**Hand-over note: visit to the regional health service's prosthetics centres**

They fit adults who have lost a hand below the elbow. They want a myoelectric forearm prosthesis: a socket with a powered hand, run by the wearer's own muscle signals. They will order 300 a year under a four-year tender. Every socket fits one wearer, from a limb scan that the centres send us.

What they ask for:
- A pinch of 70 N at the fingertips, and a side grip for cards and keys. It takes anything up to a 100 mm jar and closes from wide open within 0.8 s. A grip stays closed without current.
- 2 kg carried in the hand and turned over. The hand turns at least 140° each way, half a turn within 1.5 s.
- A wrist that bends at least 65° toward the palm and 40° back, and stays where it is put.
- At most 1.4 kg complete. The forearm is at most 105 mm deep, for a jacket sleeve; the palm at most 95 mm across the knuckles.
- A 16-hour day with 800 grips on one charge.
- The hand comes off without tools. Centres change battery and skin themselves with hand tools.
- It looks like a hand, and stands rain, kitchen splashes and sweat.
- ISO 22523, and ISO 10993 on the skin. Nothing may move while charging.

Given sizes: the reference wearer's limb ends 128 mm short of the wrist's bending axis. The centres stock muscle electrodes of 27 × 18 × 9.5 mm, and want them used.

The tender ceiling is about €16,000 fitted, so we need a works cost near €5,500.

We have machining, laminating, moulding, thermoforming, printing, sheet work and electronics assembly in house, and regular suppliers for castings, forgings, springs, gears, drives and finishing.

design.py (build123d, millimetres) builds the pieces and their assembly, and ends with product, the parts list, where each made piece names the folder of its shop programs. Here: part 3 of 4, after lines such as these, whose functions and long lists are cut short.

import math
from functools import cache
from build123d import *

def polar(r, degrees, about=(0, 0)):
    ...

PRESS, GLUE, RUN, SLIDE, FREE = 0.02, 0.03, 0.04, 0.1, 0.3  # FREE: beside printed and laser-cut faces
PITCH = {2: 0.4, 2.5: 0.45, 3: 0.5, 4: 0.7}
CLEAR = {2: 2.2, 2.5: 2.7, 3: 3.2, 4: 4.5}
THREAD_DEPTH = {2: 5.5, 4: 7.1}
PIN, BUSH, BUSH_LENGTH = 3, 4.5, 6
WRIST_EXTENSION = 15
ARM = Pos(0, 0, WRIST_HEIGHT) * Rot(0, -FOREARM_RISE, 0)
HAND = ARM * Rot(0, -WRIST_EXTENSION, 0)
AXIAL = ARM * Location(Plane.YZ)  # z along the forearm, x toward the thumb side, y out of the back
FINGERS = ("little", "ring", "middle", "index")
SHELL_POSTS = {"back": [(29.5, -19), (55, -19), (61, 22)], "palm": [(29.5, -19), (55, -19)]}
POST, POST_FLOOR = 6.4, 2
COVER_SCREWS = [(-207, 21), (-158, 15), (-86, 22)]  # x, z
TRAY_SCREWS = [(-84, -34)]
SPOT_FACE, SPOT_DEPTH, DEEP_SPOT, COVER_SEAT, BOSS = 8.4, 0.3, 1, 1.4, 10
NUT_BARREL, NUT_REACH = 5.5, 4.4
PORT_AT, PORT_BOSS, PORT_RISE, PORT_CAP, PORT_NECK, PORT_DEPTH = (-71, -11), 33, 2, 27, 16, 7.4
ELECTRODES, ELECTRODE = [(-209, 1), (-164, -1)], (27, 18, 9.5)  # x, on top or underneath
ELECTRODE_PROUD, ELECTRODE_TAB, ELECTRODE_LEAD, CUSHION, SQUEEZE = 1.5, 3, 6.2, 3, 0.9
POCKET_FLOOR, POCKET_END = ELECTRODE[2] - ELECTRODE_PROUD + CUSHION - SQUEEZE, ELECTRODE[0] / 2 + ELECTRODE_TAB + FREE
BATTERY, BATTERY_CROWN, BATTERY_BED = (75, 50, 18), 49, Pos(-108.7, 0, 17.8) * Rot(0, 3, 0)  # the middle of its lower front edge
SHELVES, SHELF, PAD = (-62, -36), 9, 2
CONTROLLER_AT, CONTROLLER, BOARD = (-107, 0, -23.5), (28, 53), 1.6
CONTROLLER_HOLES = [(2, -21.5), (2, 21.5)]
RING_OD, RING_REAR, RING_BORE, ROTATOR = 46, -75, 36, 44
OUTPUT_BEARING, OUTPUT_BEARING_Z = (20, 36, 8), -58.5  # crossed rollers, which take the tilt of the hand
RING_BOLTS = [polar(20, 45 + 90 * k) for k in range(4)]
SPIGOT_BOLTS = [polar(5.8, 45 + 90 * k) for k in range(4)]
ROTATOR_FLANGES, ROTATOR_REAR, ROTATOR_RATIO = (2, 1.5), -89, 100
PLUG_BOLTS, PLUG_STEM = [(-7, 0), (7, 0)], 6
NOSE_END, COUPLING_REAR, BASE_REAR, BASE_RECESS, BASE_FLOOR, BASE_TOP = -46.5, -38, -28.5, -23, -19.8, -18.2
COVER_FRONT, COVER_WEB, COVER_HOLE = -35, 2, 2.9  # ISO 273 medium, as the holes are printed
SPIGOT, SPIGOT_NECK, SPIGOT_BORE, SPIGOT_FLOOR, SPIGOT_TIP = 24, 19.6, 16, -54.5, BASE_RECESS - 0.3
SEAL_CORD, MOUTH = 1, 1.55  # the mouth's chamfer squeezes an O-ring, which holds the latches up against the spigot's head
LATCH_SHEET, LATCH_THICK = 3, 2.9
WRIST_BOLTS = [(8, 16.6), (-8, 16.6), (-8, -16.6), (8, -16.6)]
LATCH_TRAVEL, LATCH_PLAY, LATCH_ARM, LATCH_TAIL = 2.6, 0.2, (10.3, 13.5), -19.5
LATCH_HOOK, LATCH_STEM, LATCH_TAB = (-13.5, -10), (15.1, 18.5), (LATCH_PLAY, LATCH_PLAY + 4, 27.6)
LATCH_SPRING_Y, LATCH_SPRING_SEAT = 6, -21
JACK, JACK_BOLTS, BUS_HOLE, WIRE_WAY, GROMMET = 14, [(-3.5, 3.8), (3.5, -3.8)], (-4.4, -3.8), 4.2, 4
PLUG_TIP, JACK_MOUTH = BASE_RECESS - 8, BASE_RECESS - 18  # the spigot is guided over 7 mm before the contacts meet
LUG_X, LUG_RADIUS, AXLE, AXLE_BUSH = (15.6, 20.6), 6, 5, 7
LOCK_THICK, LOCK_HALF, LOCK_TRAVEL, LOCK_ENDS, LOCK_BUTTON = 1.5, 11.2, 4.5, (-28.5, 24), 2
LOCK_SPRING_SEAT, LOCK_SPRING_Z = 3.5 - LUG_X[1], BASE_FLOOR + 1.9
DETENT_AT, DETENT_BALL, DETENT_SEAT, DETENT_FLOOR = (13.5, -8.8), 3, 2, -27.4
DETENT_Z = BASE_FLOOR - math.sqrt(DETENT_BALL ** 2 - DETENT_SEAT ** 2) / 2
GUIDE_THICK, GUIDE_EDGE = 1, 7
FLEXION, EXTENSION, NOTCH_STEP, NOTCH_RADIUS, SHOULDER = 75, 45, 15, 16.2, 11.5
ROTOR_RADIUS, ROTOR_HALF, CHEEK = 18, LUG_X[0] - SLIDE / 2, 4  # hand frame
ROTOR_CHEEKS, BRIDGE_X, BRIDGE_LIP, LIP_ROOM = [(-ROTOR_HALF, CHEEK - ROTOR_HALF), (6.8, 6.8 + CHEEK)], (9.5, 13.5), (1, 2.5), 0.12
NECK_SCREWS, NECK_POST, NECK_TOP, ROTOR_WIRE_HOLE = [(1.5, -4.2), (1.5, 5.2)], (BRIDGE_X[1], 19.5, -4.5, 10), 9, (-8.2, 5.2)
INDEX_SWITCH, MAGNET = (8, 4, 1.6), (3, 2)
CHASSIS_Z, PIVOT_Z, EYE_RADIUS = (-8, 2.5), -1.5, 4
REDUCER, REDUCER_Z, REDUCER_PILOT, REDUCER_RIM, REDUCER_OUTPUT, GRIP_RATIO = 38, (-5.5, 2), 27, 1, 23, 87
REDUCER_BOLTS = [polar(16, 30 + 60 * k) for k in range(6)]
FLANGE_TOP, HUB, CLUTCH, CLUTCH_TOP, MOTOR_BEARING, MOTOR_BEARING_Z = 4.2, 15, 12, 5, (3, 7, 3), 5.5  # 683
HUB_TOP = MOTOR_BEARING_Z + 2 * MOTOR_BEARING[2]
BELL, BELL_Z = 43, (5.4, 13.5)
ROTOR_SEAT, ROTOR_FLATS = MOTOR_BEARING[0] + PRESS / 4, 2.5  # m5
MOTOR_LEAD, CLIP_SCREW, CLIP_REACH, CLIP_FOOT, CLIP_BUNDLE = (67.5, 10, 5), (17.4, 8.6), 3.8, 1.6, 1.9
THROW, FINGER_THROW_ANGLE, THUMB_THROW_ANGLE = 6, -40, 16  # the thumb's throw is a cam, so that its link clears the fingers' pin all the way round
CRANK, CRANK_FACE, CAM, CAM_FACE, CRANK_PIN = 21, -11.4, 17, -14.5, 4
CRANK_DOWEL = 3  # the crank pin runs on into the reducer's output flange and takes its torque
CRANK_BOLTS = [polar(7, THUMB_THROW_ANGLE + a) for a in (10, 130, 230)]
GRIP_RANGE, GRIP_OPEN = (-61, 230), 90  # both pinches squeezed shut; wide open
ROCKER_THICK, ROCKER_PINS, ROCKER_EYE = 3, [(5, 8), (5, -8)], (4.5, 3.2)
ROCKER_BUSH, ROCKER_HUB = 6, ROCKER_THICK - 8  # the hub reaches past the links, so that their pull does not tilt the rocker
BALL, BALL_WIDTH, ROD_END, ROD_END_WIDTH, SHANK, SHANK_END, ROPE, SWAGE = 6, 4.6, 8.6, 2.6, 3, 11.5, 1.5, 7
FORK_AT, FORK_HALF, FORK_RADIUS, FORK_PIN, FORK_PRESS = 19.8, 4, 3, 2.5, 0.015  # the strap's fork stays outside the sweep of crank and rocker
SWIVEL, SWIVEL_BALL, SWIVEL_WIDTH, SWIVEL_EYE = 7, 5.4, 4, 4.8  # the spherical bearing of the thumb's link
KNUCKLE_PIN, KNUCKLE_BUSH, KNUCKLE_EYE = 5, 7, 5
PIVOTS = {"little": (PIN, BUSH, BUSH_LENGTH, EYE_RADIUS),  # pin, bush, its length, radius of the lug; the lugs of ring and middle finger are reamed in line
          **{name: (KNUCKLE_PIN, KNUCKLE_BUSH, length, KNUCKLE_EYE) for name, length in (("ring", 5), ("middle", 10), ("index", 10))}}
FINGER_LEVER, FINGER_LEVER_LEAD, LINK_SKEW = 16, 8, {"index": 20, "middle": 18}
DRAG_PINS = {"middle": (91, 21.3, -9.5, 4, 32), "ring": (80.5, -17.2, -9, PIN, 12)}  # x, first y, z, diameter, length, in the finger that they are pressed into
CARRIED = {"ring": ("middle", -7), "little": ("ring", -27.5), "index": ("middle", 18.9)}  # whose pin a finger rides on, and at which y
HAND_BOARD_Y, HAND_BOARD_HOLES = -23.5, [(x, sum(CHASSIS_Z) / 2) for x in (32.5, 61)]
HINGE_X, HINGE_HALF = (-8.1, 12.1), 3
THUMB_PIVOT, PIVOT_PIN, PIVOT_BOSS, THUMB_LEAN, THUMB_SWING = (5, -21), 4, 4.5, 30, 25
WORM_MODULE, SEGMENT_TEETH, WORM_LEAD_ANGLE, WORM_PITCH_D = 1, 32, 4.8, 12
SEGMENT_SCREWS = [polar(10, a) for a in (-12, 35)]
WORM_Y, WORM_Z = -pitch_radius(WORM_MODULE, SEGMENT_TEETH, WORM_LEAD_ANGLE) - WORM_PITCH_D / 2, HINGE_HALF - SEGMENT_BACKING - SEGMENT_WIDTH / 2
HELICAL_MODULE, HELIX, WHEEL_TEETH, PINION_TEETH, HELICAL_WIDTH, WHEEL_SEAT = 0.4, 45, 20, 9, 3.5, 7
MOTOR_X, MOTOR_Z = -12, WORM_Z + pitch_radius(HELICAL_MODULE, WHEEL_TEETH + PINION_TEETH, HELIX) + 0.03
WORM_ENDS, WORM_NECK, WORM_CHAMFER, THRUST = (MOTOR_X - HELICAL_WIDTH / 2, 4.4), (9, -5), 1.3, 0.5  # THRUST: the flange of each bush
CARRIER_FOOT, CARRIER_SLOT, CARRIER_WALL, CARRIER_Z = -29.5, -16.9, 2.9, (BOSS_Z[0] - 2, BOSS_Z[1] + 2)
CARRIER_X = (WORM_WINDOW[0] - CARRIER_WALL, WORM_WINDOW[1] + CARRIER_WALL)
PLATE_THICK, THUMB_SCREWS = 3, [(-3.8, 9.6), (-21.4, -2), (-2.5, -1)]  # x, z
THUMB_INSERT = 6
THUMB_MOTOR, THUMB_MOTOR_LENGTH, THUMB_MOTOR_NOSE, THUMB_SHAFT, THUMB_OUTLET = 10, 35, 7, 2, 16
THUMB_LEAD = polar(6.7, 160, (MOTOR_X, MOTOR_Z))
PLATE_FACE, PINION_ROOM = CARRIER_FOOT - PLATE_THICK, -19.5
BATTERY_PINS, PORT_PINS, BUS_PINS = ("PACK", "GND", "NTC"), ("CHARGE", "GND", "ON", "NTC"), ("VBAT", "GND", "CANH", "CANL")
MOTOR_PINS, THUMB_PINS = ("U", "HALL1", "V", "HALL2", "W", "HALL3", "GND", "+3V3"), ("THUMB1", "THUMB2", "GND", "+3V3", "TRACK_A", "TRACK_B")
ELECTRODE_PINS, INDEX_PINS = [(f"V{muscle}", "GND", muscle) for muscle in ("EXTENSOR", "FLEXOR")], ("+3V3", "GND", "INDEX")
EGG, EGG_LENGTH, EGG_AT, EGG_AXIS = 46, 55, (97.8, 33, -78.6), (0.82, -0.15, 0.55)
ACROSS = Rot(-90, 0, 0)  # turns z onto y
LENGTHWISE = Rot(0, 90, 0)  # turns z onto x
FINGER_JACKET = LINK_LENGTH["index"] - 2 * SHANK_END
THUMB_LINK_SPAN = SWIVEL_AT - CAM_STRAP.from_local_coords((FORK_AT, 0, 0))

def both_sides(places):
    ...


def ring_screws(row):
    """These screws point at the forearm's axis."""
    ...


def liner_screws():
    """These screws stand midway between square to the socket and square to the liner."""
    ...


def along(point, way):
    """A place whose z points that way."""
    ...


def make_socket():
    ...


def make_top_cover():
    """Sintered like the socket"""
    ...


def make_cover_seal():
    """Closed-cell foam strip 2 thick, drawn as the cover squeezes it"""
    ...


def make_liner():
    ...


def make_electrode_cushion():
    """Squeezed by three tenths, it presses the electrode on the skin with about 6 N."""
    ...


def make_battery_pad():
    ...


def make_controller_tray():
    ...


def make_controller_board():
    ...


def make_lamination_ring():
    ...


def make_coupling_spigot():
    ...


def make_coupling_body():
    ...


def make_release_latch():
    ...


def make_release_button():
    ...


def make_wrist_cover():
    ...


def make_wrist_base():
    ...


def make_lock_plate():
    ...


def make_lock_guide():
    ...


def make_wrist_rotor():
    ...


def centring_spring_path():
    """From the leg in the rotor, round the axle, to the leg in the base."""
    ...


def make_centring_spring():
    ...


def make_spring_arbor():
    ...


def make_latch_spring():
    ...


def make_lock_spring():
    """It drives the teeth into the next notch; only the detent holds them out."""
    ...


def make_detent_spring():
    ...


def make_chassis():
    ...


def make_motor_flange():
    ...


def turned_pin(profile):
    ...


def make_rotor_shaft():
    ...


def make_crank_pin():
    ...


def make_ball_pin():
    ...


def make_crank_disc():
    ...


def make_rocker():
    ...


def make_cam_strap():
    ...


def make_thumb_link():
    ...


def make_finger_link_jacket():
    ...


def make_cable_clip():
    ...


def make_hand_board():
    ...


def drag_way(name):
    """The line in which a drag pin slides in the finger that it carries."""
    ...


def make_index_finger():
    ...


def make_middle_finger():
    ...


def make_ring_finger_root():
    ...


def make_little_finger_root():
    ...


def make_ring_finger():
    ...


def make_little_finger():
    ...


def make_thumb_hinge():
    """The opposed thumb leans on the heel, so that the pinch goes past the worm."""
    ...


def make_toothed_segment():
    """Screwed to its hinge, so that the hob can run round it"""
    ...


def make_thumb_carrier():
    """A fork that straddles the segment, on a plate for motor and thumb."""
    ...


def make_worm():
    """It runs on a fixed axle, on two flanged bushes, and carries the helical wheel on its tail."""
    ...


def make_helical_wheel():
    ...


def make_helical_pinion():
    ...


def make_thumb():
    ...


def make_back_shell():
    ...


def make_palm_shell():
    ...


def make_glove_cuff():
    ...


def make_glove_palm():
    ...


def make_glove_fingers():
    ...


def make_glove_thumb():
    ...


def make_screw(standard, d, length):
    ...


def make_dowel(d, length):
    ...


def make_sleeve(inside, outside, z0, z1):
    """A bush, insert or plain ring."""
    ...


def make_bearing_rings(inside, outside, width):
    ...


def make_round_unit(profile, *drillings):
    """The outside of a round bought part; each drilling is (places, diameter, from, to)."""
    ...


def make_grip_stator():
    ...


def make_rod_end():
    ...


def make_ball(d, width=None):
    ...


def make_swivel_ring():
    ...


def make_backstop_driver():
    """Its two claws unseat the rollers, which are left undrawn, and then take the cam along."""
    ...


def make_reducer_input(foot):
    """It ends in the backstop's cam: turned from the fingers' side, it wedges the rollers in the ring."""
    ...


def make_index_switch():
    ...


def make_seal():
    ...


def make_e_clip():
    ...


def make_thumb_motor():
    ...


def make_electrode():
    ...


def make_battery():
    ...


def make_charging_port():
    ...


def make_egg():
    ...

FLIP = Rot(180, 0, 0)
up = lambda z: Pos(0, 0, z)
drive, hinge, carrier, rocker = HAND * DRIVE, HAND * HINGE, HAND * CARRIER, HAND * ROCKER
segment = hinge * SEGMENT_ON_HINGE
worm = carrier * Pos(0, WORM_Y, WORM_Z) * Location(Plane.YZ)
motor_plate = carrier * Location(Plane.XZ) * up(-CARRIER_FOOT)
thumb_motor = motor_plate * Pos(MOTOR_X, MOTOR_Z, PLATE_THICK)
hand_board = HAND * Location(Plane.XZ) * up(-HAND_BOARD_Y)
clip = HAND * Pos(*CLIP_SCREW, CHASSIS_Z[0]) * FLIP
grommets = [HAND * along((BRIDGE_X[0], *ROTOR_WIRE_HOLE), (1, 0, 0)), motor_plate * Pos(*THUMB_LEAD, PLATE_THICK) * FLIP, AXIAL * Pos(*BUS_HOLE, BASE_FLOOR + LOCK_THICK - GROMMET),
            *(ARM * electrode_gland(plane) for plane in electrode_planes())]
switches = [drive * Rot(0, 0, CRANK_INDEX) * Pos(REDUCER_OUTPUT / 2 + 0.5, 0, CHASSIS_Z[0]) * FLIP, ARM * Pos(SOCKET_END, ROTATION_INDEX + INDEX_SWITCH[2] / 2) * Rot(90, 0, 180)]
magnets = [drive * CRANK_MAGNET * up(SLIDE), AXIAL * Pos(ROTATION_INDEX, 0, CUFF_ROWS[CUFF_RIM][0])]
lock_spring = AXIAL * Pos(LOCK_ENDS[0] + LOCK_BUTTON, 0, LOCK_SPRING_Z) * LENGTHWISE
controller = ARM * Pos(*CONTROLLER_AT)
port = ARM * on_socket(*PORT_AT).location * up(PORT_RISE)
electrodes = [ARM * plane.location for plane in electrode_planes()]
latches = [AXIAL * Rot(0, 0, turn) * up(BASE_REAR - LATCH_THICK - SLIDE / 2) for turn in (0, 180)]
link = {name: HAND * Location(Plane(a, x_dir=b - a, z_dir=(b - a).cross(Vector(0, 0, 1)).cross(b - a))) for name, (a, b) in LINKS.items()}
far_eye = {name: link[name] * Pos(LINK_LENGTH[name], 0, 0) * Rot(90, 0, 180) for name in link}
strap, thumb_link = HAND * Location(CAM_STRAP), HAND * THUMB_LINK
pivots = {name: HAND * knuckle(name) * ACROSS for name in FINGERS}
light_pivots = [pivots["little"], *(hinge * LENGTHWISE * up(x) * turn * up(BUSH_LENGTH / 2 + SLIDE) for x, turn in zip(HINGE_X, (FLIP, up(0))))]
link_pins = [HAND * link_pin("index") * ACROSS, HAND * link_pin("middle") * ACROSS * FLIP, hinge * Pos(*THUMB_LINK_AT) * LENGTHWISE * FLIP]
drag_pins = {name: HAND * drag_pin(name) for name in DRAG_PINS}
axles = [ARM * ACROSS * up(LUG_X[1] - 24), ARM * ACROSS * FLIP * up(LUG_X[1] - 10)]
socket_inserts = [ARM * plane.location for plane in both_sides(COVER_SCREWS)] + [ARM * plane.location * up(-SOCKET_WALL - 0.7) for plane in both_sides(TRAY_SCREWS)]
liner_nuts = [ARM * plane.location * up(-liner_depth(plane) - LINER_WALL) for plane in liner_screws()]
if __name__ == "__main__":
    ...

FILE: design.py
    screws = {  # all are set with medium thread locker
        "Cover screw": ("ISO7380", 4, 6, [ARM * plane.location * up(COVER_SEAT) for plane in both_sides(COVER_SCREWS)]),
        "Ring screw": ("ISO7380", 4, 12, [ARM * plane.location * up(-DEEP_SPOT) for plane in ring_screws(0)]),
        "Rim screw": ("ISO7380", 4, 10, [ARM * plane.location * up(-SPOT_DEPTH) for plane in ring_screws(1)[:2]]),
        "Liner screw": ("ISO7380", 4, 5, [ARM * plane.location * up(-SPOT_DEPTH) for plane in liner_screws()[::2]]),
        "Liner belly screw": ("ISO7380", 4, 8, [ARM * plane.location * up(-SPOT_DEPTH) for plane in liner_screws()[1::2]]),
        "Tray screw": ("ISO7380", 4, 8, [ARM * plane.location * up(-SPOT_DEPTH) for plane in both_sides(TRAY_SCREWS)]),
        "Controller screw": ("ISO4762", 2, 5, [controller * Pos(*at, BOARD) for at in CONTROLLER_HOLES]),
        "Rotator screw": ("ISO4762", 2, 8, [AXIAL * Pos(*at, RING_REAR - sum(ROTATOR_FLANGES)) * FLIP for at in RING_BOLTS]),
        "Spigot screw": ("ISO4762", 2, 8, [AXIAL * Pos(*at, SPIGOT_FLOOR) for at in SPIGOT_BOLTS]),
        "Contact screw": ("ISO4762", 2, 4, [AXIAL * Pos(*at, ROTATOR_REAR - 1.5) * FLIP for at in PLUG_BOLTS]),
        "Jack screw": ("ISO10642", 2, 8, [AXIAL * Pos(*at, BASE_FLOOR) for at in JACK_BOLTS]),
        "Wrist screw": ("ISO7380", 2.5, 16, [AXIAL * Pos(*at, BASE_TOP + GUIDE_THICK) for at in WRIST_BOLTS]),
        "Wrist cover screw": ("ISO7380", 2.5, 6, [AXIAL * Pos(*at, COUPLING_REAR - COVER_WEB) * FLIP for at in WRIST_BOLTS]),
        "Neck screw": ("ISO10642", 4, 10, [HAND * along((BRIDGE_X[0], *at), (-1, 0, 0)) for at in NECK_SCREWS]),
        "Reducer screw": ("ISO10642", 2, 12, [drive * Pos(*at, CHASSIS_Z[0]) * FLIP for at in REDUCER_BOLTS]),
        "Cam screw": ("ISO10642", 2.5, 12, [drive * Pos(*CRANK_BOLTS[0], CAM_FACE) * FLIP]),
        "Crank screw": ("ISO10642", 2.5, 10, [drive * Pos(*at, CRANK_FACE) * FLIP for at in CRANK_BOLTS[1:]]),
        "Segment screw": ("ISO10642", 2.5, 8, [segment * Pos(*at, HINGE_HALF - WORM_Z) for at in SEGMENT_SCREWS]),
        "Thumb screw": ("ISO10642", 3, 8, [motor_plate * Pos(*at) * FLIP for at in THUMB_SCREWS]),
        "Clip screw": ("ISO4762", 2, 5, [clip * up(CLIP_FOOT)]),
        "Hand board screw": ("ISO4762", 2, 6, [hand_board * Pos(*at, BOARD) for at in HAND_BOARD_HOLES]),
        "Back shell screw": ("ISO4762", 2, 6, [HAND * Pos(*at, CHASSIS_Z[1] + POST_FLOOR) for at in SHELL_POSTS["back"]]),
        "Palm shell screw": ("ISO4762", 2, 6, [HAND * Pos(*at, CHASSIS_Z[0] - POST_FLOOR) * FLIP for at in SHELL_POSTS["palm"]]),
    }
    fitted = lambda name: [place * make_screw(*screws[name][:3]) for place in screws[name][3]]
    output_bearing, motor_bearing = make_bearing_rings(*OUTPUT_BEARING), make_bearing_rings(*MOTOR_BEARING)
    reducer_rear, motor_rear, output_rear = RING_REAR - ROTATOR_FLANGES[0], RING_REAR - sum(ROTATOR_FLANGES), OUTPUT_BEARING_Z - 5.5
    rotator_case = make_round_unit([(28.5, OUTPUT_BEARING_Z), (RING_BORE - RUN, OUTPUT_BEARING_Z), (RING_BORE - RUN, RING_REAR), (ROTATOR, RING_REAR), (ROTATOR, reducer_rear), (28.5, reducer_rear)],
                                   (RING_BOLTS, CLEAR[2], reducer_rear, RING_REAR))
    rotator_output = make_round_unit([(7, OUTPUT_BEARING_Z), (23, OUTPUT_BEARING_Z), (23, OUTPUT_BEARING_Z - 0.5), (28.4, OUTPUT_BEARING_Z - 0.5), (28.4, RING_REAR), (27, RING_REAR), (27, output_rear), (7, output_rear)],
                                     (SPIGOT_BOLTS, 2, output_rear, OUTPUT_BEARING_Z))
    rotator_stator = make_round_unit([(18.4, reducer_rear), (ROTATOR, reducer_rear), (ROTATOR, motor_rear), (32, motor_rear), (32, ROTATOR_REAR), (PLUG_STEM + RUN, ROTATOR_REAR), (PLUG_STEM + RUN, ROTATOR_REAR + 3), (18.4, ROTATOR_REAR + 3)],
                                     (RING_BOLTS, CLEAR[2], motor_rear, reducer_rear), (PLUG_BOLTS, 2, ROTATOR_REAR, ROTATOR_REAR + 3))
    rotator_rotor = make_round_unit([(7, output_rear - 2), (10 - GLUE, output_rear - 2), (10 - GLUE, reducer_rear), (18.3, reducer_rear), (18.3, ROTATOR_REAR + 3.3), (7, ROTATOR_REAR + 3.3)])
    contact_plug = make_round_unit([(0, PLUG_TIP), (4, PLUG_TIP), (5, PLUG_TIP - 1), (5, JACK_MOUTH - 1), (PLUG_STEM, JACK_MOUTH - 1), (PLUG_STEM, ROTATOR_REAR), (19, ROTATOR_REAR), (19, ROTATOR_REAR - 1.5), (0, ROTATOR_REAR - 1.5)],
                                   (PLUG_BOLTS, CLEAR[2], ROTATOR_REAR - 1.5, ROTATOR_REAR))
    contact_jack = make_round_unit([(0, BASE_RECESS), (JACK, BASE_RECESS), (JACK, JACK_MOUTH + 1), (JACK - 2, JACK_MOUTH), (6.5, JACK_MOUTH), (5.3, JACK_MOUTH + 0.6), (5.3, PLUG_TIP + 0.5), (0, PLUG_TIP + 0.5)],
                                   (JACK_BOLTS, 2, BASE_RECESS - THREAD_DEPTH[2], BASE_RECESS))
    (gear_low, gear_top), gear_mid = REDUCER_Z, REDUCER_Z[0] + 4.8
    reducer_case = make_round_unit([(REDUCER_OUTPUT + SLIDE, gear_low), (REDUCER - RUN, gear_low), (REDUCER - RUN, REDUCER_RIM), (REDUCER_PILOT - RUN, REDUCER_RIM), (REDUCER_PILOT - RUN, gear_top),
                                    (10.1, gear_top), (10.1, gear_mid + SLIDE), (REDUCER_OUTPUT + SLIDE, gear_mid + SLIDE)], (REDUCER_BOLTS, CLEAR[2], gear_low, gear_top))
    reducer_output = make_round_unit([(0, gear_low - 2), (PIN - RUN, gear_low - 2), (PIN - RUN, gear_low), (REDUCER_OUTPUT, gear_low), (REDUCER_OUTPUT, gear_mid), (0, gear_mid)],
                                     (CRANK_BOLTS, 2.5, gear_low, gear_mid), ([polar(THROW, FINGER_THROW_ANGLE)], CRANK_PIN + PRESS / 2, gear_low, gear_low + CRANK_DOWEL + 0.5))

    grip_rotor = make_round_unit([(ROTOR_SEAT - PRESS / 2, BELL_Z[1]), (BELL - 3, BELL_Z[1]), (BELL, BELL_Z[1] - 1.5), (BELL, BELL_Z[0]), (36.6, BELL_Z[0]), (36.6, BELL_Z[1] - 1), (4.2, BELL_Z[1] - 1), (4.2, HUB_TOP), (ROTOR_SEAT - PRESS / 2, HUB_TOP)])
    liner_nut = make_round_unit([(4, -0.8), (10, -0.8), (10, 0), (NUT_BARREL, 0), (NUT_BARREL, NUT_REACH), (4, NUT_REACH)])
    rod_end, ball, insert = make_rod_end(), make_ball(BALL, BALL_WIDTH), make_sleeve(4, 5, -4, 0)
    latch, button, latch_spring, guide, electrode, jacket = make_release_latch(), make_release_button(), make_latch_spring(), make_lock_guide(), make_electrode(), make_finger_link_jacket()
    rope, cushion, switch, magnet = turned_pin([(ROPE, -SWAGE), (ROPE, FINGER_JACKET + SWAGE)]), make_electrode_cushion(), make_index_switch(), turned_pin([(MAGNET[0], 0), MAGNET])
    knuckle_bushes = {name: make_sleeve(pin + RUN, seat + PRESS, -length / 2, length / 2) for name, (pin, seat, length, _) in PIVOTS.items()}
    worm_bush = make_round_unit([(PIN + RUN, THRUST), (7, THRUST), (7, 0), (BUSH + PRESS, 0), (BUSH + PRESS, -4), (PIN + RUN, -4)])
    worm_ends = [worm * up(WORM_ENDS[1]), worm * up(WORM_ENDS[0]) * FLIP]

    assembly = Compound(children=[
        ARM * make_socket(),  # Socket-1
        ARM * make_top_cover(),  # Top cover-1
        ARM * make_cover_seal(),  # Cover seal-1
        ARM * make_liner(),  # Liner-1
        *[place * liner_nut for place in liner_nuts],  # Liner nut
        *[place * insert for place in socket_inserts],  # Socket insert
        *[place * electrode for place in electrodes],  # Electrode
        *[place * up(POCKET_FLOOR - CUSHION) * cushion for place in electrodes],  # Electrode cushion
        *[ARM * BATTERY_BED * Pos(x, 0, -PAD) * make_battery_pad() for x in SHELVES],  # Battery pad
        ARM * BATTERY_BED * make_battery(),  # Battery-1
        port * make_charging_port(),  # Charging port-1
        ARM * make_controller_tray(),  # Controller tray-1
        *[controller * Pos(*at) * make_sleeve(2, 3, -3, 0) for at in CONTROLLER_HOLES],  # Tray insert
        controller * up(BOARD) * FLIP * make_controller_board(),  # Controller board-1
        AXIAL * make_lamination_ring(),  # Lamination ring-1
        AXIAL * up(OUTPUT_BEARING_Z) * output_bearing[0],  # Wrist bearing inner-1
        AXIAL * up(OUTPUT_BEARING_Z) * output_bearing[1],  # Wrist bearing outer-1
        AXIAL * rotator_case,  # Rotator circular spline-1
        AXIAL * rotator_output,  # Rotator flexspline-1
        AXIAL * make_sleeve(10, 26.9, RING_REAR, output_rear - 2),  # Rotator wave generator-1
        AXIAL * rotator_stator,  # Rotator stator-1
        AXIAL * rotator_rotor,  # Rotator rotor-1
        AXIAL * contact_plug,  # Contact plug-1
        AXIAL * make_coupling_spigot(),  # Coupling spigot-1
        AXIAL * up(NOSE_END + SEAL_CORD / 2) * make_seal(),  # Coupling seal-1
        AXIAL * make_coupling_body(),  # Coupling body-1
        *[place * latch for place in latches],  # Release latch
        *[place * Pos(0, sum(LATCH_TAB[:2]) / 2, LATCH_THICK / 2) * LENGTHWISE * button for place in latches],  # Release button
        *[place * Pos(LATCH_SPRING_SEAT, LATCH_SPRING_Y, LATCH_THICK / 2) * LENGTHWISE * latch_spring for place in latches],  # Latch spring
        AXIAL * make_wrist_cover(),  # Wrist cover-1
        AXIAL * make_wrist_base(),  # Wrist base-1
        AXIAL * contact_jack,  # Contact jack-1
        AXIAL * up(BASE_FLOOR) * make_lock_plate(),  # Lock plate-1
        lock_spring * make_lock_spring(),  # Lock spring-1
        *[AXIAL * up(BASE_TOP) * Rot(0, 0, turn) * guide for turn in (0, 180)],  # Lock guide
        AXIAL * Pos(*DETENT_AT, DETENT_Z) * make_ball(DETENT_BALL),  # Detent ball-1
        AXIAL * Pos(*DETENT_AT, DETENT_FLOOR) * make_detent_spring(),  # Detent spring-1
        axles[0] * make_dowel(AXLE, 24),  # Long axle-1
        axles[1] * make_dowel(AXLE, 10),  # Short axle-1
        HAND * make_centring_spring(),  # Centring spring-1
        ARM * ACROSS * make_spring_arbor(),  # Spring arbor-1
        HAND * make_wrist_rotor(),  # Wrist rotor-1
        *[ARM * ACROSS * turn * up(ROTOR_HALF) * make_sleeve(AXLE + RUN, AXLE_BUSH + PRESS, -CHEEK, 0) for turn in (up(0), FLIP)],  # Axle bush
        HAND * make_chassis(),  # Chassis-1
        *[pivots[name] * knuckle_bushes["index"] for name in LINK_SKEW],  # Knuckle bush
        pivots["ring"] * knuckle_bushes["ring"],  # Ring knuckle bush-1
        *[place * knuckle_bushes["little"] for place in light_pivots],  # Pivot bush
        drive * reducer_case,  # Grip reducer case-1
        drive * reducer_output,  # Grip reducer output-1
        drive * make_reducer_input(gear_mid + SLIDE),  # Grip reducer input-1
        drive * make_motor_flange(),  # Motor flange-1
        drive * make_sleeve(CLUTCH - 3 + SLIDE, CLUTCH - FREE, gear_top, CLUTCH_TOP - 0.2),  # Backstop ring-1
        drive * make_backstop_driver(),  # Backstop driver-1
        *[drive * up(MOTOR_BEARING_Z + k * MOTOR_BEARING[2]) * motor_bearing[0] for k in (0, 1)],  # Motor bearing inner
        *[drive * up(MOTOR_BEARING_Z + k * MOTOR_BEARING[2]) * motor_bearing[1] for k in (0, 1)],  # Motor bearing outer
        drive * make_rotor_shaft(),  # Rotor shaft-1
        drive * make_grip_stator(),  # Grip stator-1
        drive * grip_rotor,  # Grip rotor-1
        drive * make_crank_disc(),  # Crank disc-1
        *[place * magnet for place in magnets],  # Index magnet
        *[place * switch for place in switches],  # Index switch
        drive * Pos(*polar(THROW, FINGER_THROW_ANGLE)) * make_crank_pin(),  # Crank pin-1
        rocker * up(ROCKER_HUB - SLIDE - 0.62) * make_e_clip(),  # Crank clip-1
        rocker * make_rocker(),  # Rocker-1
        rocker * make_sleeve(CRANK_PIN + RUN, ROCKER_BUSH + PRESS, ROCKER_HUB, ROCKER_THICK),  # Rocker bush-1
        *[rocker * Pos(*pin, -BALL_WIDTH) * make_ball_pin() for pin in ROCKER_PINS],  # Ball pin
        *[place * rod_end for place in (link["index"], link["middle"], *far_eye.values())],  # Link eye
        *[place * ball for place in [rocker * Pos(*pin, -BALL_WIDTH / 2) for pin in ROCKER_PINS] + link_pins[:2]],  # Link ball
        *[link[name] * LENGTHWISE * up(SHANK_END) * rope for name in LINK_SKEW],  # Finger link rope
        *[link[name] * LENGTHWISE * up(SHANK_END) * jacket for name in LINK_SKEW],  # Finger link jacket
        strap * make_cam_strap(),  # Cam strap-1
        thumb_link * make_thumb_link(),  # Thumb link-1
        thumb_link * up(-FORK_HALF) * make_dowel(FORK_PIN, 2 * FORK_HALF),  # Fork pin-1
        thumb_link * Pos(THUMB_LINK_SPAN.length, 0) * make_swivel_ring(),  # Swivel ring-1
        link_pins[2] * make_ball(SWIVEL_BALL, SWIVEL_WIDTH),  # Swivel ball-1
        HAND * make_little_finger_root(),  # Little finger root-1
        HAND * make_ring_finger_root(),  # Ring finger root-1
        HAND * make_little_finger(),  # Little finger-1
        HAND * make_ring_finger(),  # Ring finger-1
        HAND * make_middle_finger(),  # Middle finger-1
        HAND * make_index_finger(),  # Index finger-1
        pivots["little"] * up(-6) * make_dowel(PIN, 12),  # Little knuckle pin-1
        pivots["ring"] * up(-7) * make_dowel(KNUCKLE_PIN, 14),  # Ring knuckle pin-1
        *[pivots[name] * up(-9) * make_dowel(KNUCKLE_PIN, 18) for name in LINK_SKEW],  # Knuckle pin
        *[place * up(-inset) * make_dowel(PIN, 14) for place, inset in zip(link_pins, (7, 7, 8))],  # Link pin
        drag_pins["middle"] * make_dowel(*DRAG_PINS["middle"][3:]),  # Long drag pin-1
        drag_pins["ring"] * make_dowel(*DRAG_PINS["ring"][3:]),  # Short drag pin-1
        hinge * make_thumb_hinge(),  # Thumb hinge-1
        hinge * LENGTHWISE * up(sum(HINGE_X) / 2 - 16) * make_dowel(PIN, 32),  # Thumb hinge pin-1
        segment * make_toothed_segment(),  # Toothed segment-1
        carrier * up(CARRIER_Z[0]) * make_dowel(PIVOT_PIN, 12),  # Thumb pivot pin-1
        carrier * make_thumb_carrier(),  # Thumb carrier-1
        *[place * worm_bush for place in worm_ends],  # Worm bush
        worm * make_worm(),  # Worm-1
        worm * up(sum(CARRIER_X) / 2 - 12) * make_dowel(PIN, 24),  # Worm shaft-1
        worm * up(MOTOR_X) * Rot(0, 0, 90) * make_helical_wheel(),  # Helical wheel-1
        thumb_motor * up(PLATE_FACE - WORM_Y) * Rot(0, 0, 180 / PINION_TEETH - 90) * make_helical_pinion(),  # Helical pinion-1
        thumb_motor * make_thumb_motor(),  # Thumb motor-1
        thumb_motor * turned_pin([(THUMB_SHAFT - GLUE, PLATE_FACE - WORM_Y - HELICAL_WIDTH / 2), (THUMB_SHAFT - GLUE, 9.9)]),  # Thumb motor shaft-1
        HAND * make_thumb(),  # Thumb-1
        *[motor_plate * Pos(*at, PLATE_THICK) * FLIP * make_sleeve(3, 4, -THUMB_INSERT, 0) for at in THUMB_SCREWS],  # Thumb insert
        clip * make_cable_clip(),  # Cable clip-1
        *[place * make_sleeve(2, WIRE_WAY, 0, GROMMET) for place in grommets],  # Cable grommet
        hand_board * make_hand_board(),  # Hand board-1
        HAND * make_back_shell(),  # Back shell-1
        HAND * make_palm_shell(),  # Palm shell-1
        HAND * make_glove_cuff(),  # Glove cuff-1
        HAND * make_glove_palm(),  # Glove palm-1
        HAND * make_glove_fingers(),  # Glove fingers-1
        HAND * make_glove_thumb(),  # Glove thumb-1
        HAND * along(EGG_AT, EGG_AXIS) * make_egg(),  # Egg-1
        *fitted("Cover screw"),  # Cover screw
        *fitted("Ring screw"),  # Ring screw
        *fitted("Rim screw"),  # Rim screw
        *fitted("Liner screw"),  # Liner screw
        *fitted("Liner belly screw"),  # Liner belly screw
        *fitted("Tray screw"),  # Tray screw
        *fitted("Controller screw"),  # Controller screw
        *fitted("Rotator screw"),  # Rotator screw
        *fitted("Spigot screw"),  # Spigot screw
        *fitted("Contact screw"),  # Contact screw
        *fitted("Jack screw"),  # Jack screw
        *fitted("Wrist screw"),  # Wrist screw
        *fitted("Wrist cover screw"),  # Wrist cover screw
        *fitted("Neck screw"),  # Neck screw
        *fitted("Reducer screw"),  # Reducer screw
        *fitted("Cam screw"),  # Cam screw
        *fitted("Crank screw"),  # Crank screw
        *fitted("Segment screw"),  # Segment screw
        *fitted("Thumb screw"),  # Thumb screw
        *fitted("Clip screw"),  # Clip screw
        *fitted("Hand board screw"),  # Hand board screw
        *fitted("Back shell screw"),  # Back shell screw
        *fitted("Palm shell screw"),  # Palm shell screw
    ])

    # ------------------------------------------------------------ words for the product
    def at(place, x=0, y=0, z=0):
        return [round(v, 9) for v in (place * Pos(x, y, z)).position]

    def way(place, x=0, y=0, z=1):
        return [round(v, 12) for v in (place * Pos(x, y, z)).position - place.position]

    def each(name, *numbers):
        return [f"{name}-{k}" for k in numbers or range(1, len(screws[name][3]) + 1)]

    def made(material, finish, *names, **more):
        return {name: {"folder": name.lower().replace(" ", "_"), "material": material, "finish": finish, **more} for name in names}

    def unit(name, material, finish, grams, **more):
        return {"bought": name, "material": material, "finish": finish, "grams": grams, **more}

    def hard_pin(d, length, kind):
        return unit(f"hardened stainless dowel pin {d} m6 x {length}, {kind}", "hardened stainless steel", "stainless steel", round(0.006 * d * d * length, 1))

    def tapped(d, places, z0, z1):
        return [{"male": False, "d": d, "pitch": PITCH[d], "from": [*p, z0], "to": [*p, z1]} for p in places]

    def put(names, place, x=0, y=0, z=1, travel=40, **more):
        return {"put": names if isinstance(names, list) else [names], "from": way(place, x, y, z), "travel": travel, **more}

    def put_each(name, places, z=1, travel=15, first=1):
        return [put(f"{name}-{k}", place, z=z, travel=travel) for k, place in enumerate(places, first)]

    def from_elbow(name, places):
        return [{"put": [f"{name}-{k}"], "path": [way(place, z=-22), way(ARM, -170, 0, 20)]} for k, place in enumerate(places, 1)]

    def through_hatch(name, lift, back):
        return {"put": [name], "path": [way(ARM, z=lift), way(ARM, -back, 0, 0.45 * back), way(ARM, z=50)]}

    def screw_in(*names):
        return [step for name in names for step in put_each(name, screws[name][3], travel=screws[name][2] + 35)]

    def group(name, *steps):
        return {"group": name, "steps": [{"put": steps[0] if isinstance(steps[0], list) else [steps[0]]}, *steps[1:]]}

    def joint(name, kind, on, moves, place, axis=(0, 0, 1), **more):
        return {"name": name, "type": kind, "on": on, "moves": moves, "at": at(place), "axis": way(place, *axis), **more}

    def finger_link(name, k):
        return group(f"{name} link", f"Finger link rope-{k}", put(f"Finger link jacket-{k}", link[name], 1, 0, 0), put([f"Link eye-{k}", f"Link ball-{k}"], link[name], -1, 0, 0),
                     put([f"Link eye-{k + 2}", f"Link ball-{k + 2}"], link[name], 1, 0, 0))

    SKIN, CARBON, ANODISED = "#b98463 plastic", "#0a0f1e paint", "aluminium"
    # Motors, reducers, clutch, slip ring and rod ends are built to order by their suppliers; their sizes and ratings are estimates
    GRIP_MOTOR = "frameless flat brushless motor 43 mm, 12 V 24 W, 55 mNm, with Hall sensors"
    GRIP_REDUCER = f"flat cycloidal reducer 38 x 7.5, {GRIP_RATIO}:1, with output ball bearing, and a two-way roller backstop on its input"
    ROTATOR_MOTOR = "hollow-shaft flat brushless motor 32 mm, 12 V 15 W, 25 mNm, with bearings and Hall sensors"
    ROTATOR_REDUCER = "hollow strain wave reducer size 8, 100:1, with backstop"
    WRIST_BEARING = "crossed roller bearing 20 x 36 x 8, sealed"
    THUMB_DRIVE = "coreless DC gear motor 10 x 35, 12 V 1.5 W, 16:1, 19 mNm at 625 rpm, with encoder"
    LINK_EYE = "swage-on rod end, 3 mm ball bore, for 1.5 mm wire rope"
    SWIVEL_BEARING = "spherical plain bearing 3 x 7 x 4"
    spring_start, _, spring_end = centring_spring_path()
    STILL = {"rotation": 0, "flexion": 0}
    FLEXED, EXTENDED = FLEXION + WRIST_EXTENSION, WRIST_EXTENSION - EXTENSION

    def lead(copy, place, point, out):
        return {"on": copy, "by": "lead", "at": at(place, *point), "out": way(place, *out)}

    def dab(copy, place, point, heading):
        return {"by": "glue", "on": copy, "at": at(place, *point), "along": way(place, *heading)}

    def grommet(copy, place):
        return {"by": copy, "at": at(place, z=2), "along": way(place)}

    def harness(name, after, start, board, ref, via, nets, wires, holds=None, plug=None, **run):
        return {"name": name, "after": after, "ends": {"unit": start, "plug": {"board": board, "ref": ref, **(plug or {})}}, "holds": holds or {}, "runs": [{"via": ["unit", *via, "plug"], **run}],
                "wires": [[net, f"unit.{k}", f"plug.{k}", *wire] for k, (net, wire) in enumerate(zip(nets, wires), 1)]}

    def fine(*colours, size="AWG28 flex"):
        return [(f"{size} {colour}", 0.02) for colour in colours]

    def motor_wires(amps):
        phases = [(f"AWG24 PTFE flex {colour}", amps) for colour in ("red", "black", "white")]
        return [wire for pair in zip(phases, fine("yellow", "brown", "grey")) for wire in pair] + fine("blue", "green")

    # Supply rails
    #   PACK     11.1 V (12.6 full) from the battery, 2.5 A at most; a 3 A fuse on the controller guards the 5 A wires and 3 A plugs behind it
    #   VBAT     PACK behind the main transistor, which the port's switch turns on; it cuts all three drives, and there is no other stop button
    #   CHARGE   12.6 V 0.5 A from a medical class II charger, which reads the pack's thermistor; it holds the main transistor off, so drives and electrodes are dead on charge
    #   +3V3     a 150 mA regulator on each board, for logic, radio, Hall sensors and encoder;  each electrode has VBAT through 1 kilohm, 1 mA
    # Loads
    #   rotator motor, 1.2 A (2.4 A peak), and Halls   controller's bridge (5.5 A), Rotator lead
    #   grip motor, 2.2 A (3 A stalled), and Halls     hand board's bridge (5.5 A), Grip lead; stalled, it takes 1.1 A from the pack
    #   thumb motor, 0.15 A, and its encoder           hand board's H-bridge, Thumb lead
    #   hand board                                     VBAT and CAN over Socket bus, the slip ring and Wrist bus
    #   two electrodes                                 controller's analog inputs, Extensor lead and Flexor lead
    #   two index switches                             an input on each board, Rotation index lead and Crank index lead
    #   The two backstops and the worm hold without current. Rotator and grip never run together.
    #   The counts are zeroed whenever the wrist passes palm down, the crank passes wide open, or the thumb lands on its heel.
    CONTROL, HAND_BOARD = "Controller board-1", "Hand board-1"
    THREADED = {"fitted_in_place": True}  # the housing goes on after the crimped wires are through
    bus_wires = [("AWG24 PTFE flex red", 2.4), ("AWG24 PTFE flex black", 2.4), *fine("yellow", "green")]
    sensor_wires, switch_tail = fine("red", "black", "white", size="AWG30 flex"), (INDEX_SWITCH[0], 0, INDEX_SWITCH[2] / 2)
    harnesses = [
        harness("Rotator lead", "Rim screw-2", lead("Rotator stator-1", AXIAL, (-9, 9, ROTATOR_REAR), (0, 0, -1)), CONTROL, "J4", [40], MOTOR_PINS, motor_wires(1.2)),
        harness("Socket bus", "Rim screw-2", lead("Contact plug-1", AXIAL, (0, 0, ROTATOR_REAR - 1.5), (0, 0, -1)), CONTROL, "J3", [60], BUS_PINS, bus_wires, cover="twisted"),
        harness("Port lead", "Charging port-1", lead("Charging port-1", port, (-PORT_NECK / 2, 0, -PORT_DEPTH + 1.2), (-1, 0, 0)), CONTROL, "J2", [55], PORT_PINS,
                [("AWG26 flex red", 0.5), ("AWG26 flex black", 0.5), *fine("blue", "white")]),
        *[harness(f"{muscle} lead", "Liner belly screw-2", lead(f"Electrode-{k}", electrodes[k - 1], (ELECTRODE[0] / 2, 0, ELECTRODE_LEAD), (1, 0, 0)), CONTROL, f"J{k + 4}", via, ELECTRODE_PINS[k - 1], sensor_wires,
                  {"gland": grommet(f"Cable grommet-{k + 3}", grommets[k + 2]), **holds}, {**THREADED, "keyed": "a label"}, cover="twisted")
          for k, muscle, via, holds in ((1, "Extensor", [5.4, "gland", 50, "cup", 70], {"cup": dab("Socket-1", ARM, (-152, 20, 11.8), (1, 0, 0))}), (2, "Flexor", [5.4, "gland", 95], {}))],
        harness("Rotation index lead", "Rim screw-2", lead("Index switch-2", switches[1], switch_tail, (1, 0, 0)), CONTROL, "J7", [80], INDEX_PINS, sensor_wires),  # a four-way plug, too wide for the electrodes' sockets
        harness("Crank index lead", "Index switch-1", lead("Index switch-1", switches[0], switch_tail, (1, 0, 0)), HAND_BOARD, "J4", [29], INDEX_PINS, sensor_wires),
        harness("Battery lead", "Battery pad-1", lead("Battery-1", ARM * BATTERY_BED, (0, 12, 5), (1, 0, 0)), CONTROL, "J1", [95], BATTERY_PINS,
                [("AWG24 silicone red", 2.5), ("AWG24 silicone black", 2.5), *fine("white")]),
        harness("Wrist bus", "Hand board screw-2", lead("Contact jack-1", AXIAL, (*BUS_HOLE, BASE_RECESS), (0, 0, 1)), HAND_BOARD, "J1",
                [2.7, "base", 41, at(HAND, -8, -7.5, 1), at(HAND, 0, -7.8, 5), "neck", 12], BUS_PINS, bus_wires,
                {"base": grommet("Cable grommet-3", grommets[2]), "neck": grommet("Cable grommet-1", grommets[0])}, THREADED, cover="braid"),
        harness("Grip lead", "Reducer screw-6", lead("Grip stator-1", HAND, MOTOR_LEAD, (0, -1, 0)), HAND_BOARD, "J2", [11, "bar", 15], MOTOR_PINS, motor_wires(2.2),
                {"bar": dab("Chassis-1", HAND, (MOTOR_LEAD[0], -0.8, CHASSIS_Z[1] + 1.7), (0, -1, 0))}, {"row": way(HAND, z=-1)}),
        harness("Thumb lead", "Short drag pin-1", lead("Thumb motor-1", motor_plate, (*THUMB_LEAD, PLATE_THICK + THUMB_OUTLET), (0, 0, -1)), HAND_BOARD, "J3",
                [19, "thumb", 75, at(HAND, 18, 18, -28), "palm", 28], THUMB_PINS, [("AWG32 flex red", 0.15), ("AWG32 flex black", 0.15), *fine("blue", "green", "yellow", "white", size="AWG32 flex")],
                {"thumb": grommet("Cable grommet-2", grommets[1]), "palm": {"by": "Cable clip-1", "at": at(clip, CLIP_REACH, 0, CLIP_BUNDLE / 2), "along": way(clip, 0, 1, 0)}}, THREADED),
    ]

    product = {
        "name": "Myoelectric forearm prosthesis with a two-motor hand",
        "yearly": 300,
        "pieces": {
            **made("PA12", CARBON, "Socket", "Top cover"),
            **made("silicone", "#c9c8bc plastic", "Liner"),
            **made("silicone", SKIN, "Glove cuff", "Glove palm", "Glove fingers", "Glove thumb", "Ring finger", "Little finger"),
            **made("PA12", SKIN, "Index finger", "Middle finger", "Ring finger root", "Little finger root", "Thumb", "Back shell", "Palm shell", "Wrist cover", "Release button"),
            **made("PA12", "dark grey plastic", "Controller tray", "Cable clip", "Spring arbor"),
            **made("FR4", "green plastic", "Controller board", "Hand board"),
            **made("aluminium 7075-T6", ANODISED, "Lamination ring", "Coupling spigot", "Coupling body", "Wrist base", "Wrist rotor", "Chassis", "Motor flange", "Thumb hinge", "Thumb carrier"),
            **made("stainless steel 420", "stainless steel", "Release latch", "Lock plate"),
            **made("stainless spring steel 301", "stainless steel", "Lock guide"),
            **made("alloy steel 42CrMo4", "blackened steel", "Crank disc", "Rocker", "Crank pin", "Ball pin", "Rotor shaft", "Thumb link", "Worm", "Helical pinion"),
            **made("phosphor bronze", "bronze", "Toothed segment", "Helical wheel", "Cam strap"),
            **made("spring steel", "steel", "Centring spring", "Latch spring", "Lock spring", "Detent spring"),
            **made("foam", "black plastic", "Battery pad", "Electrode cushion", "Cover seal"),
            **made("TPU", "black plastic", "Finger link jacket"),
            "Liner nut": unit("flat-head sleeve nut M4, flange 10", "stainless steel", "stainless steel", 0.9, threads=tapped(4, [(0, 0)], NUT_REACH, -0.8)),
            "Socket insert": {"bought": "INSERT M4x4"}, "Tray insert": {"bought": "INSERT M2x3"}, "Thumb insert": {"bought": "INSERT M3x6"},
            "Electrode": unit("myoelectric sensor electrode with amplifier 27 x 18 x 9.5, 5 to 19 V", "ABS", "grey plastic", 4.4),
            "Battery": unit("lithium-ion battery pack 3S 11.1 V 1500 mAh, with protection circuit and thermistor", "ABS", "#2a4d8f plastic", 143),
            "Charging port": unit("magnetic charging socket with latching on/off push switch, 12.6 V 1 A", "ABS", "black plastic", 7),
            "Wrist bearing inner": unit(WRIST_BEARING, "steel", "steel", 15), "Wrist bearing outer": unit(WRIST_BEARING, "steel", "steel", 25),
            "Motor bearing inner": {"bought": "BEARING 683"}, "Motor bearing outer": {"bought": "BEARING 683"},
            "Rotator circular spline": unit(ROTATOR_REDUCER, "steel", "steel", 26),
            "Rotator flexspline": unit(ROTATOR_REDUCER, "steel", "steel", 13, threads=tapped(2, SPIGOT_BOLTS, OUTPUT_BEARING_Z, output_rear)),
            "Rotator wave generator": unit(ROTATOR_REDUCER, "steel", "steel", 13),
            "Rotator stator": unit(ROTATOR_MOTOR, "steel", "blackened steel", 30, threads=tapped(2, PLUG_BOLTS, ROTATOR_REAR, ROTATOR_REAR + 3)),
            "Rotator rotor": unit(ROTATOR_MOTOR, "steel", "steel", 13),
            "Contact plug": unit("coaxial slip ring plug, 4 ways 5 A", "PBT", "brass", 6),
            "Contact jack": unit("coaxial slip ring brush block, 4 ways 5 A", "PBT", "#c0281e plastic", 4, threads=tapped(2, JACK_BOLTS, BASE_RECESS, BASE_RECESS - THREAD_DEPTH[2])),
            "Cable grommet": unit("slit silicone cable grommet 2 x 4.2 x 4", "silicone", "black rubber", 0.05),
            "Coupling seal": {"bought": f"ORING {SPIGOT}x{SEAL_CORD}"}, "Index magnet": {"bought": "MAGNET 3x2"},
            "Index switch": unit("potted Hall switch 8 x 4 x 1.6 with lead, 3.3 V, push-pull output", "PBT", "black plastic", 0.2),
            "Detent ball": {"bought": "BALL 3"},
            "Long axle": {"bought": "ISO2338 5x24"}, "Short axle": {"bought": "ISO2338 5x10"}, "Thumb pivot pin": {"bought": "ISO2338 4x12"},
            "Worm shaft": hard_pin(3, 24, "ISO 8734"), "Fork pin": hard_pin(FORK_PIN, 8, "ISO 8734"),
            "Thumb hinge pin": hard_pin(3, 32, "ISO 8734"), "Long drag pin": hard_pin(4, 32, "knurled in the middle"),
            **{name: hard_pin(d, length, "knurled at one end")
               for name, d, length in (("Knuckle pin", KNUCKLE_PIN, 18), ("Ring knuckle pin", KNUCKLE_PIN, 14), ("Link pin", PIN, 14), ("Little knuckle pin", PIN, 12), ("Short drag pin", PIN, 12))},
            "Axle bush": unit("sintered bronze bush 5 x 7 x 4", "bronze", "bronze", 0.5),
            "Knuckle bush": unit("steel-backed PTFE plain bush 5 x 7 x 10, ISO 3547", "steel", "steel", 1.3),
            "Ring knuckle bush": unit("steel-backed PTFE plain bush 5 x 7 x 5, ISO 3547", "steel", "steel", 0.7),
            "Pivot bush": unit("sintered bronze bush 3 x 4.5 x 6", "bronze", "bronze", 0.4),
            "Rocker bush": unit("sintered bronze bush 4 x 6 x 8", "bronze", "bronze", 0.9),
            "Worm bush": unit("flanged sintered bronze bush 3 x 4.5 x 4.5, flange 7", "bronze", "bronze", 0.4),
            "Grip reducer case": unit(GRIP_REDUCER, "steel", "steel", 36),
            "Grip reducer output": unit(GRIP_REDUCER, "steel", "steel", 14, threads=tapped(2.5, CRANK_BOLTS, gear_low, gear_mid)),
            "Grip reducer input": unit(GRIP_REDUCER, "steel", "steel", 1.5),
            "Backstop ring": unit(GRIP_REDUCER, "steel", "steel", 0.9), "Backstop driver": unit(GRIP_REDUCER, "steel", "steel", 0.8),
            "Grip stator": unit(GRIP_MOTOR, "steel", "copper", 36), "Grip rotor": unit(GRIP_MOTOR, "steel", "steel", 28),
            "Crank clip": {"bought": "DIN6799 3.2"},
            "Link eye": unit(LINK_EYE, "stainless steel", "stainless steel", 0.9), "Link ball": unit(LINK_EYE, "steel", "chrome", 0.5),
            "Finger link rope": unit(f"stainless wire rope 7x19, 1.5 mm, cut to {FINGER_JACKET + 2 * SWAGE:.0f}", "wire rope", "stainless steel", 0.3, flexible=True),
            "Swivel ring": unit(SWIVEL_BEARING, "steel", "steel", 0.4), "Swivel ball": unit(SWIVEL_BEARING, "steel", "chrome", 0.4),
            "Thumb motor": unit(THUMB_DRIVE, "steel", "steel", 10),
            "Thumb motor shaft": unit(THUMB_DRIVE, "steel", "steel", 0.6),
            "Egg": unit("hen's egg", "egg", "#a8672f plastic", 62, prop=True),
            **{name: {"bought": f"{standard} M{d}x{length}", "finish": "stainless steel"} for name, (standard, d, length, _) in screws.items()},
            "Spigot screw": {"bought": "{} M{}x{} 12.9".format(*screws["Spigot screw"]), "finish": "blackened steel"},  # their clamp carries the wrist's torque
        },
        "bodies": {
            "socket": ["Socket-1"],

            "rotator rotor": ["Rotator rotor-1", "Rotator wave generator-1"],
            "spigot": ["Coupling spigot-1", "Coupling seal-1", "Rotator flexspline-1", "Wrist bearing inner-1", *each("Spigot screw")],
            "wrist": ["Wrist base-1", "Coupling body-1", "Wrist cover-1", "Contact jack-1", "Long axle-1", "Short axle-1", "Centring spring-1", "Spring arbor-1", "Lock spring-1", "Detent spring-1",
                      "Glove cuff-1", "Cable grommet-3", "Index magnet-2", *each("Lock guide", 1, 2), *each("Latch spring", 1, 2), *each("Jack screw"), *each("Wrist screw"), *each("Wrist cover screw")],
            "inner latch": ["Release latch-1", "Release button-1"],
            "outer latch": ["Release latch-2", "Release button-2"],
            "lock": ["Lock plate-1"],
            "detent": ["Detent ball-1"],
            "palm": ["Chassis-1", "Wrist rotor-1", "Grip reducer case-1", "Motor flange-1", "Backstop ring-1", "Grip stator-1", "Hand board-1", "Back shell-1", "Palm shell-1", "Glove palm-1",
                     "Cable clip-1", "Clip screw-1", "Cable grommet-1", "Index switch-1", "Ring knuckle bush-1", *each("Knuckle bush", 1, 2),
                     *each("Axle bush", 1, 2), *each("Pivot bush", 1, 2, 3), *each("Motor bearing outer", 1, 2), *each("Neck screw"), *each("Reducer screw"),
                     *each("Hand board screw"), *each("Back shell screw"), *each("Palm shell screw")],
            "grip rotor": ["Grip rotor-1", "Rotor shaft-1", "Backstop driver-1", "Grip reducer input-1", *each("Motor bearing inner", 1, 2)],
            "crank": ["Crank disc-1", "Grip reducer output-1", "Crank pin-1", "Crank clip-1", "Index magnet-1", "Cam screw-1", *each("Crank screw")],
            "rocker": ["Rocker-1", "Rocker bush-1", *each("Ball pin", 1, 2), *each("Link ball", 1, 2)],
            "index link": ["Finger link rope-1", "Finger link jacket-1", *each("Link eye", 1, 3)],
            "middle link": ["Finger link rope-2", "Finger link jacket-2", *each("Link eye", 2, 4)],
            "cam strap": ["Cam strap-1"],
            "thumb link": ["Thumb link-1", "Fork pin-1", "Swivel ring-1"],
            "index": ["Index finger-1", "Knuckle pin-1", "Link pin-1", "Link ball-3"],
            "middle": ["Middle finger-1", "Knuckle pin-2", "Link pin-2", "Link ball-4", "Long drag pin-1", "Glove fingers-1"],
            "ring": ["Ring finger root-1", "Ring finger-1", "Ring knuckle pin-1", "Short drag pin-1"],
            "little": ["Little finger root-1", "Little finger-1", "Little knuckle pin-1"],
            "thumb base": ["Thumb hinge-1", "Thumb hinge pin-1", "Toothed segment-1", "Thumb pivot pin-1", "Link pin-3", "Swivel ball-1", *each("Segment screw")],
            "thumb": ["Thumb-1", "Thumb carrier-1", "Worm shaft-1", "Thumb motor-1", "Glove thumb-1", "Cable grommet-2", *each("Thumb insert", 1, 2, 3), *each("Thumb screw")],
            "worm": ["Worm-1", "Helical wheel-1", *each("Worm bush", 1, 2)],
            "thumb rotor": ["Thumb motor shaft-1", "Helical pinion-1"],
            "egg": ["Egg-1"],
        },
        "joins": [
            *[[name, "Socket-1", "press"] for name in each("Socket insert", *range(1, 7)) + each("Cable grommet", 4, 5)],
            *[[name, "Controller tray-1", "press"] for name in each("Socket insert", 7, 8) + each("Tray insert", 1, 2)],
            *[[name, "Thumb-1", "press"] for name in each("Thumb insert", 1, 2, 3)],
            *[[f"Electrode-{k}", f"Electrode cushion-{k}", "glue"] for k in (1, 2)],
            *[[name, other, "glue"] for name in each("Battery pad", 1, 2) for other in ("Battery-1", "Socket-1")],  # foam tape, which peels off for a new battery
            *[[name, "Socket-1", "glue"] for name in ("Charging port-1", "Lamination ring-1", "Index switch-2", "Cover seal-1", *each("Electrode cushion", 1, 2))],
            ["Index switch-1", "Chassis-1", "glue"], ["Index magnet-1", "Crank disc-1", "glue"], ["Index magnet-2", "Wrist cover-1", "glue"],
            ["Wrist bearing inner-1", "Coupling spigot-1", "press"], ["Coupling seal-1", "Coupling spigot-1", "press"], ["Rotator rotor-1", "Rotator wave generator-1", "glue"],
            *[[f"Release button-{k}", f"Release latch-{k}", "glue"] for k in (1, 2)],
            ["Cable grommet-1", "Wrist rotor-1", "press"], ["Cable grommet-2", "Thumb carrier-1", "press"], ["Cable grommet-3", "Wrist base-1", "press"],
            ["Long axle-1", "Wrist base-1", "press"], ["Short axle-1", "Wrist base-1", "press"],
            *[[name, "Wrist rotor-1", "press"] for name in each("Axle bush", 1, 2)],
            *[[name, "Chassis-1", "press"] for name in each("Pivot bush", 1, 2, 3) + each("Knuckle bush", 1, 2) + ["Ring knuckle bush-1"]],
            *[[name, "Motor flange-1", "press"] for name in each("Motor bearing outer", 1, 2)],
            *[[name, "Rotor shaft-1", "press"] for name in each("Motor bearing inner", 1, 2) + ["Grip rotor-1"]],
            ["Grip stator-1", "Motor flange-1", "glue"], ["Crank pin-1", "Crank disc-1", "press"],
            *[[name, "Rocker-1", "press"] for name in each("Ball pin", 1, 2) + ["Rocker bush-1"]],
            *[[f"Link pin-{k}", other, "press"] for k, pair in enumerate((("Index finger-1", "Link ball-3"), ("Middle finger-1", "Link ball-4"), ("Thumb hinge-1", "Swivel ball-1")), 1)
              for other in pair],  # m6 is tight in the balls; drawn at nominal size
            *[[f"Finger link rope-{k}", f"Link eye-{k + end}", "crimp"] for k in (1, 2) for end in (0, 2)],
            ["Fork pin-1", "Thumb link-1", "press"], ["Swivel ring-1", "Thumb link-1", "press"],
            *[[f"Finger link jacket-{k}", f"Finger link rope-{k}", "overmould"] for k in (1, 2)],
            *[[f"{name} {piece}-1", f"{name} finger root-1", "press"] for name in ("Ring", "Little") for piece in ("knuckle pin", "finger")],
            ["Knuckle pin-1", "Index finger-1", "press"], ["Knuckle pin-2", "Middle finger-1", "press"],
            ["Long drag pin-1", "Middle finger-1", "press"], ["Short drag pin-1", "Ring finger root-1", "press"],
            ["Thumb hinge pin-1", "Thumb hinge-1", "press"], ["Thumb pivot pin-1", "Thumb hinge-1", "press"],
            *[[name, "Worm-1", "press"] for name in each("Worm bush", 1, 2) + ["Helical wheel-1"]],
            ["Worm shaft-1", "Thumb carrier-1", "press"], ["Thumb motor-1", "Thumb carrier-1", "glue"], ["Helical pinion-1", "Thumb motor shaft-1", "glue"],
            ["Glove cuff-1", "Wrist cover-1", "press"], ["Glove palm-1", "Back shell-1", "press"],  # stretched on; drawn and moulded at its stretched size
            *[[f"Glove {section}-1", "Glove palm-1", "glue"] for section in ("cuff", "fingers", "thumb")],
        ],
        "joints": [
            joint("rotation", "hinge", "socket", "spigot", AXIAL * up(OUTPUT_BEARING_Z), range=[-160, 160]),
            joint("rotator motor", "hinge", "socket", "rotator rotor", AXIAL * up(RING_REAR)),
            joint("hand release", "slide", "spigot", "wrist", AXIAL * up(COUPLING_REAR), range=[0, 30], comes_out=True,
                  after={"inner release": LATCH_TRAVEL, "outer release": LATCH_TRAVEL}, holds_by=["Release latch-1", "Coupling spigot-1"]),
            joint("inner release", "slide", "wrist", "inner latch", latches[0], (-1, 0, 0), range=[0, LATCH_TRAVEL]),
            joint("outer release", "slide", "wrist", "outer latch", latches[1], (-1, 0, 0), range=[0, LATCH_TRAVEL]),
            joint("wrist lock", "slide", "wrist", "lock", AXIAL * up(BASE_FLOOR), (1, 0, 0), range=[0, LOCK_TRAVEL], holds_by=["Detent ball-1", "Lock plate-1"]),
            joint("detent", "slide", "wrist", "detent", AXIAL * Pos(*DETENT_AT, DETENT_Z), range=[-0.4, 0]),
            joint("flexion", "hinge", "wrist", "palm", ARM * ACROSS, range=[EXTENDED, FLEXED], after={"wrist lock": LOCK_TRAVEL}, holds_by=["Lock plate-1", "Wrist rotor-1"]),  # no drive: unlocked, the hand hangs on spring and glove
            joint("grip", "hinge", "palm", "crank", drive * up(gear_low), range=list(GRIP_RANGE), after=STILL),
            joint("grip motor", "hinge", "palm", "grip rotor", drive * up(MOTOR_BEARING_Z)),
            joint("rocker", "hinge", "crank", "rocker", rocker),
            *[joint(f"{name} link", "ball", "rocker", f"{name} link", link[name], (1, 0, 0)) for name in LINK_SKEW],
            joint("cam strap", "hinge", "crank", "cam strap", strap),
            joint("thumb link", "hinge", "cam strap", "thumb link", thumb_link),
            *[joint(name, "hinge", "palm", name, pivots[name]) for name in FINGERS],
            joint("thumb closing", "hinge", "palm", "thumb base", hinge, (-1, 0, 0)),
            joint("thumb position", "hinge", "thumb base", "thumb", carrier, range=[0, THUMB_SWING]),
            joint("worm", "hinge", "thumb", "worm", worm),
            joint("thumb motor", "hinge", "thumb", "thumb rotor", thumb_motor, (0, 0, -1)),
            joint("egg", "slide", "palm", "egg", HAND * Pos(*EGG_AT), (0.18, 0.98, 0), range=[0, 70], loose=True),
        ],
        "loops": [  # the long drag pin makes index and middle finger close as one, so the rocker shares the pull but lets neither lead
            *[{"between": [f"{name} link", name], "type": "ball", "at": at(far_eye[name]), "axis": way(far_eye[name])} for name in link],
            {"between": ["thumb link", "thumb base"], "type": "ball", "at": at(link_pins[2]), "axis": way(thumb_link)},
            *[{"between": [carried, driver], "type": "slot", "at": at(drag_pins[driver], z=DRAG_PINS[driver][1] - y),
               "axis": way(HAND, *drag_way("ring")) if carried == "index" else way(drag_pins[driver]), "along": way(HAND, *drag_way(carried))} for carried, (driver, y) in CARRIED.items()],
        ],
        "stops": [
            {"joint": "thumb position", "at": 0, "between": ["Thumb carrier-1", "Thumb hinge-1"]},
            {"joint": "flexion", "at": EXTENDED, "between": ["Wrist rotor-1", "Lock guide-1"]}, {"joint": "flexion", "at": FLEXED, "between": ["Wrist rotor-1", "Lock guide-2"]},
            *[{"joint": "wrist lock", "at": end, "between": ["Lock plate-1", "Wrist base-1"]} for end in (0, LOCK_TRAVEL)],
            *[{"joint": name, "at": end, "between": [f"Release latch-{k}", "Coupling body-1"]} for k, name in enumerate(("inner release", "outer release"), 1) for end in (0, LATCH_TRAVEL)],
        ],
        "couples": [
            {"follows": "rotator motor", "drive": "rotation", "ratio": -ROTATOR_RATIO, "between": ["Rotator wave generator-1", "Rotator flexspline-1"], "unit": True},
            {"follows": "grip motor", "drive": "grip", "ratio": -GRIP_RATIO, "between": ["Grip reducer input-1", "Grip reducer output-1"], "unit": True},
            {"follows": "worm", "drive": "thumb position", "ratio": SEGMENT_TEETH, "between": ["Worm-1", "Toothed segment-1"]},
            {"follows": "thumb motor", "drive": "worm", "ratio": WHEEL_TEETH / PINION_TEETH, "between": ["Helical pinion-1", "Helical wheel-1"]},
        ],
        "followers": [{"joint": "detent", "between": ["Detent ball-1", "Lock plate-1"], "toward": 1}],
        "springs": [
            *[{"copy": f"Latch spring-{k}", "from": ["wrist", at(place, LATCH_SPRING_SEAT, LATCH_SPRING_Y, LATCH_THICK / 2)], "to": [body, at(place, LATCH_HOOK[0], LATCH_SPRING_Y, LATCH_THICK / 2)]}
              for k, (place, body) in enumerate(zip(latches, ("inner latch", "outer latch")), 1)],
            {"copy": "Lock spring-1", "from": ["wrist", at(AXIAL, LOCK_SPRING_SEAT, 0, LOCK_SPRING_Z)], "to": ["lock", at(lock_spring)]},
            {"copy": "Detent spring-1", "from": ["wrist", at(AXIAL, *DETENT_AT, DETENT_FLOOR)], "to": ["detent", at(AXIAL, *DETENT_AT, DETENT_Z - 1.2)]},
            {"copy": "Centring spring-1", "from": ["wrist", at(HAND, *spring_end)], "to": ["palm", at(HAND, *spring_start)]},
        ],
        "slings": [["Glove cuff-1", "wrist", "palm"], ["Glove palm-1", "palm", "wrist"], ["Glove fingers-1", "middle", "palm"], ["Glove thumb-1", "thumb", "palm"]],
        "bends": [*[["Glove fingers-1", f"{name}-1"] for name in ("Index finger", "Ring finger", "Ring finger root", "Little finger", "Little finger root", "Thumb")],
                  *[["Glove palm-1", name] for name in ("Index finger-1", "Thumb hinge-1", "Thumb carrier-1", "Toothed segment-1", "Segment screw-2", "Thumb pivot pin-1")],
                  ["Glove cuff-1", "Thumb hinge-1"], ["Glove cuff-1", "Thumb hinge pin-1"]],
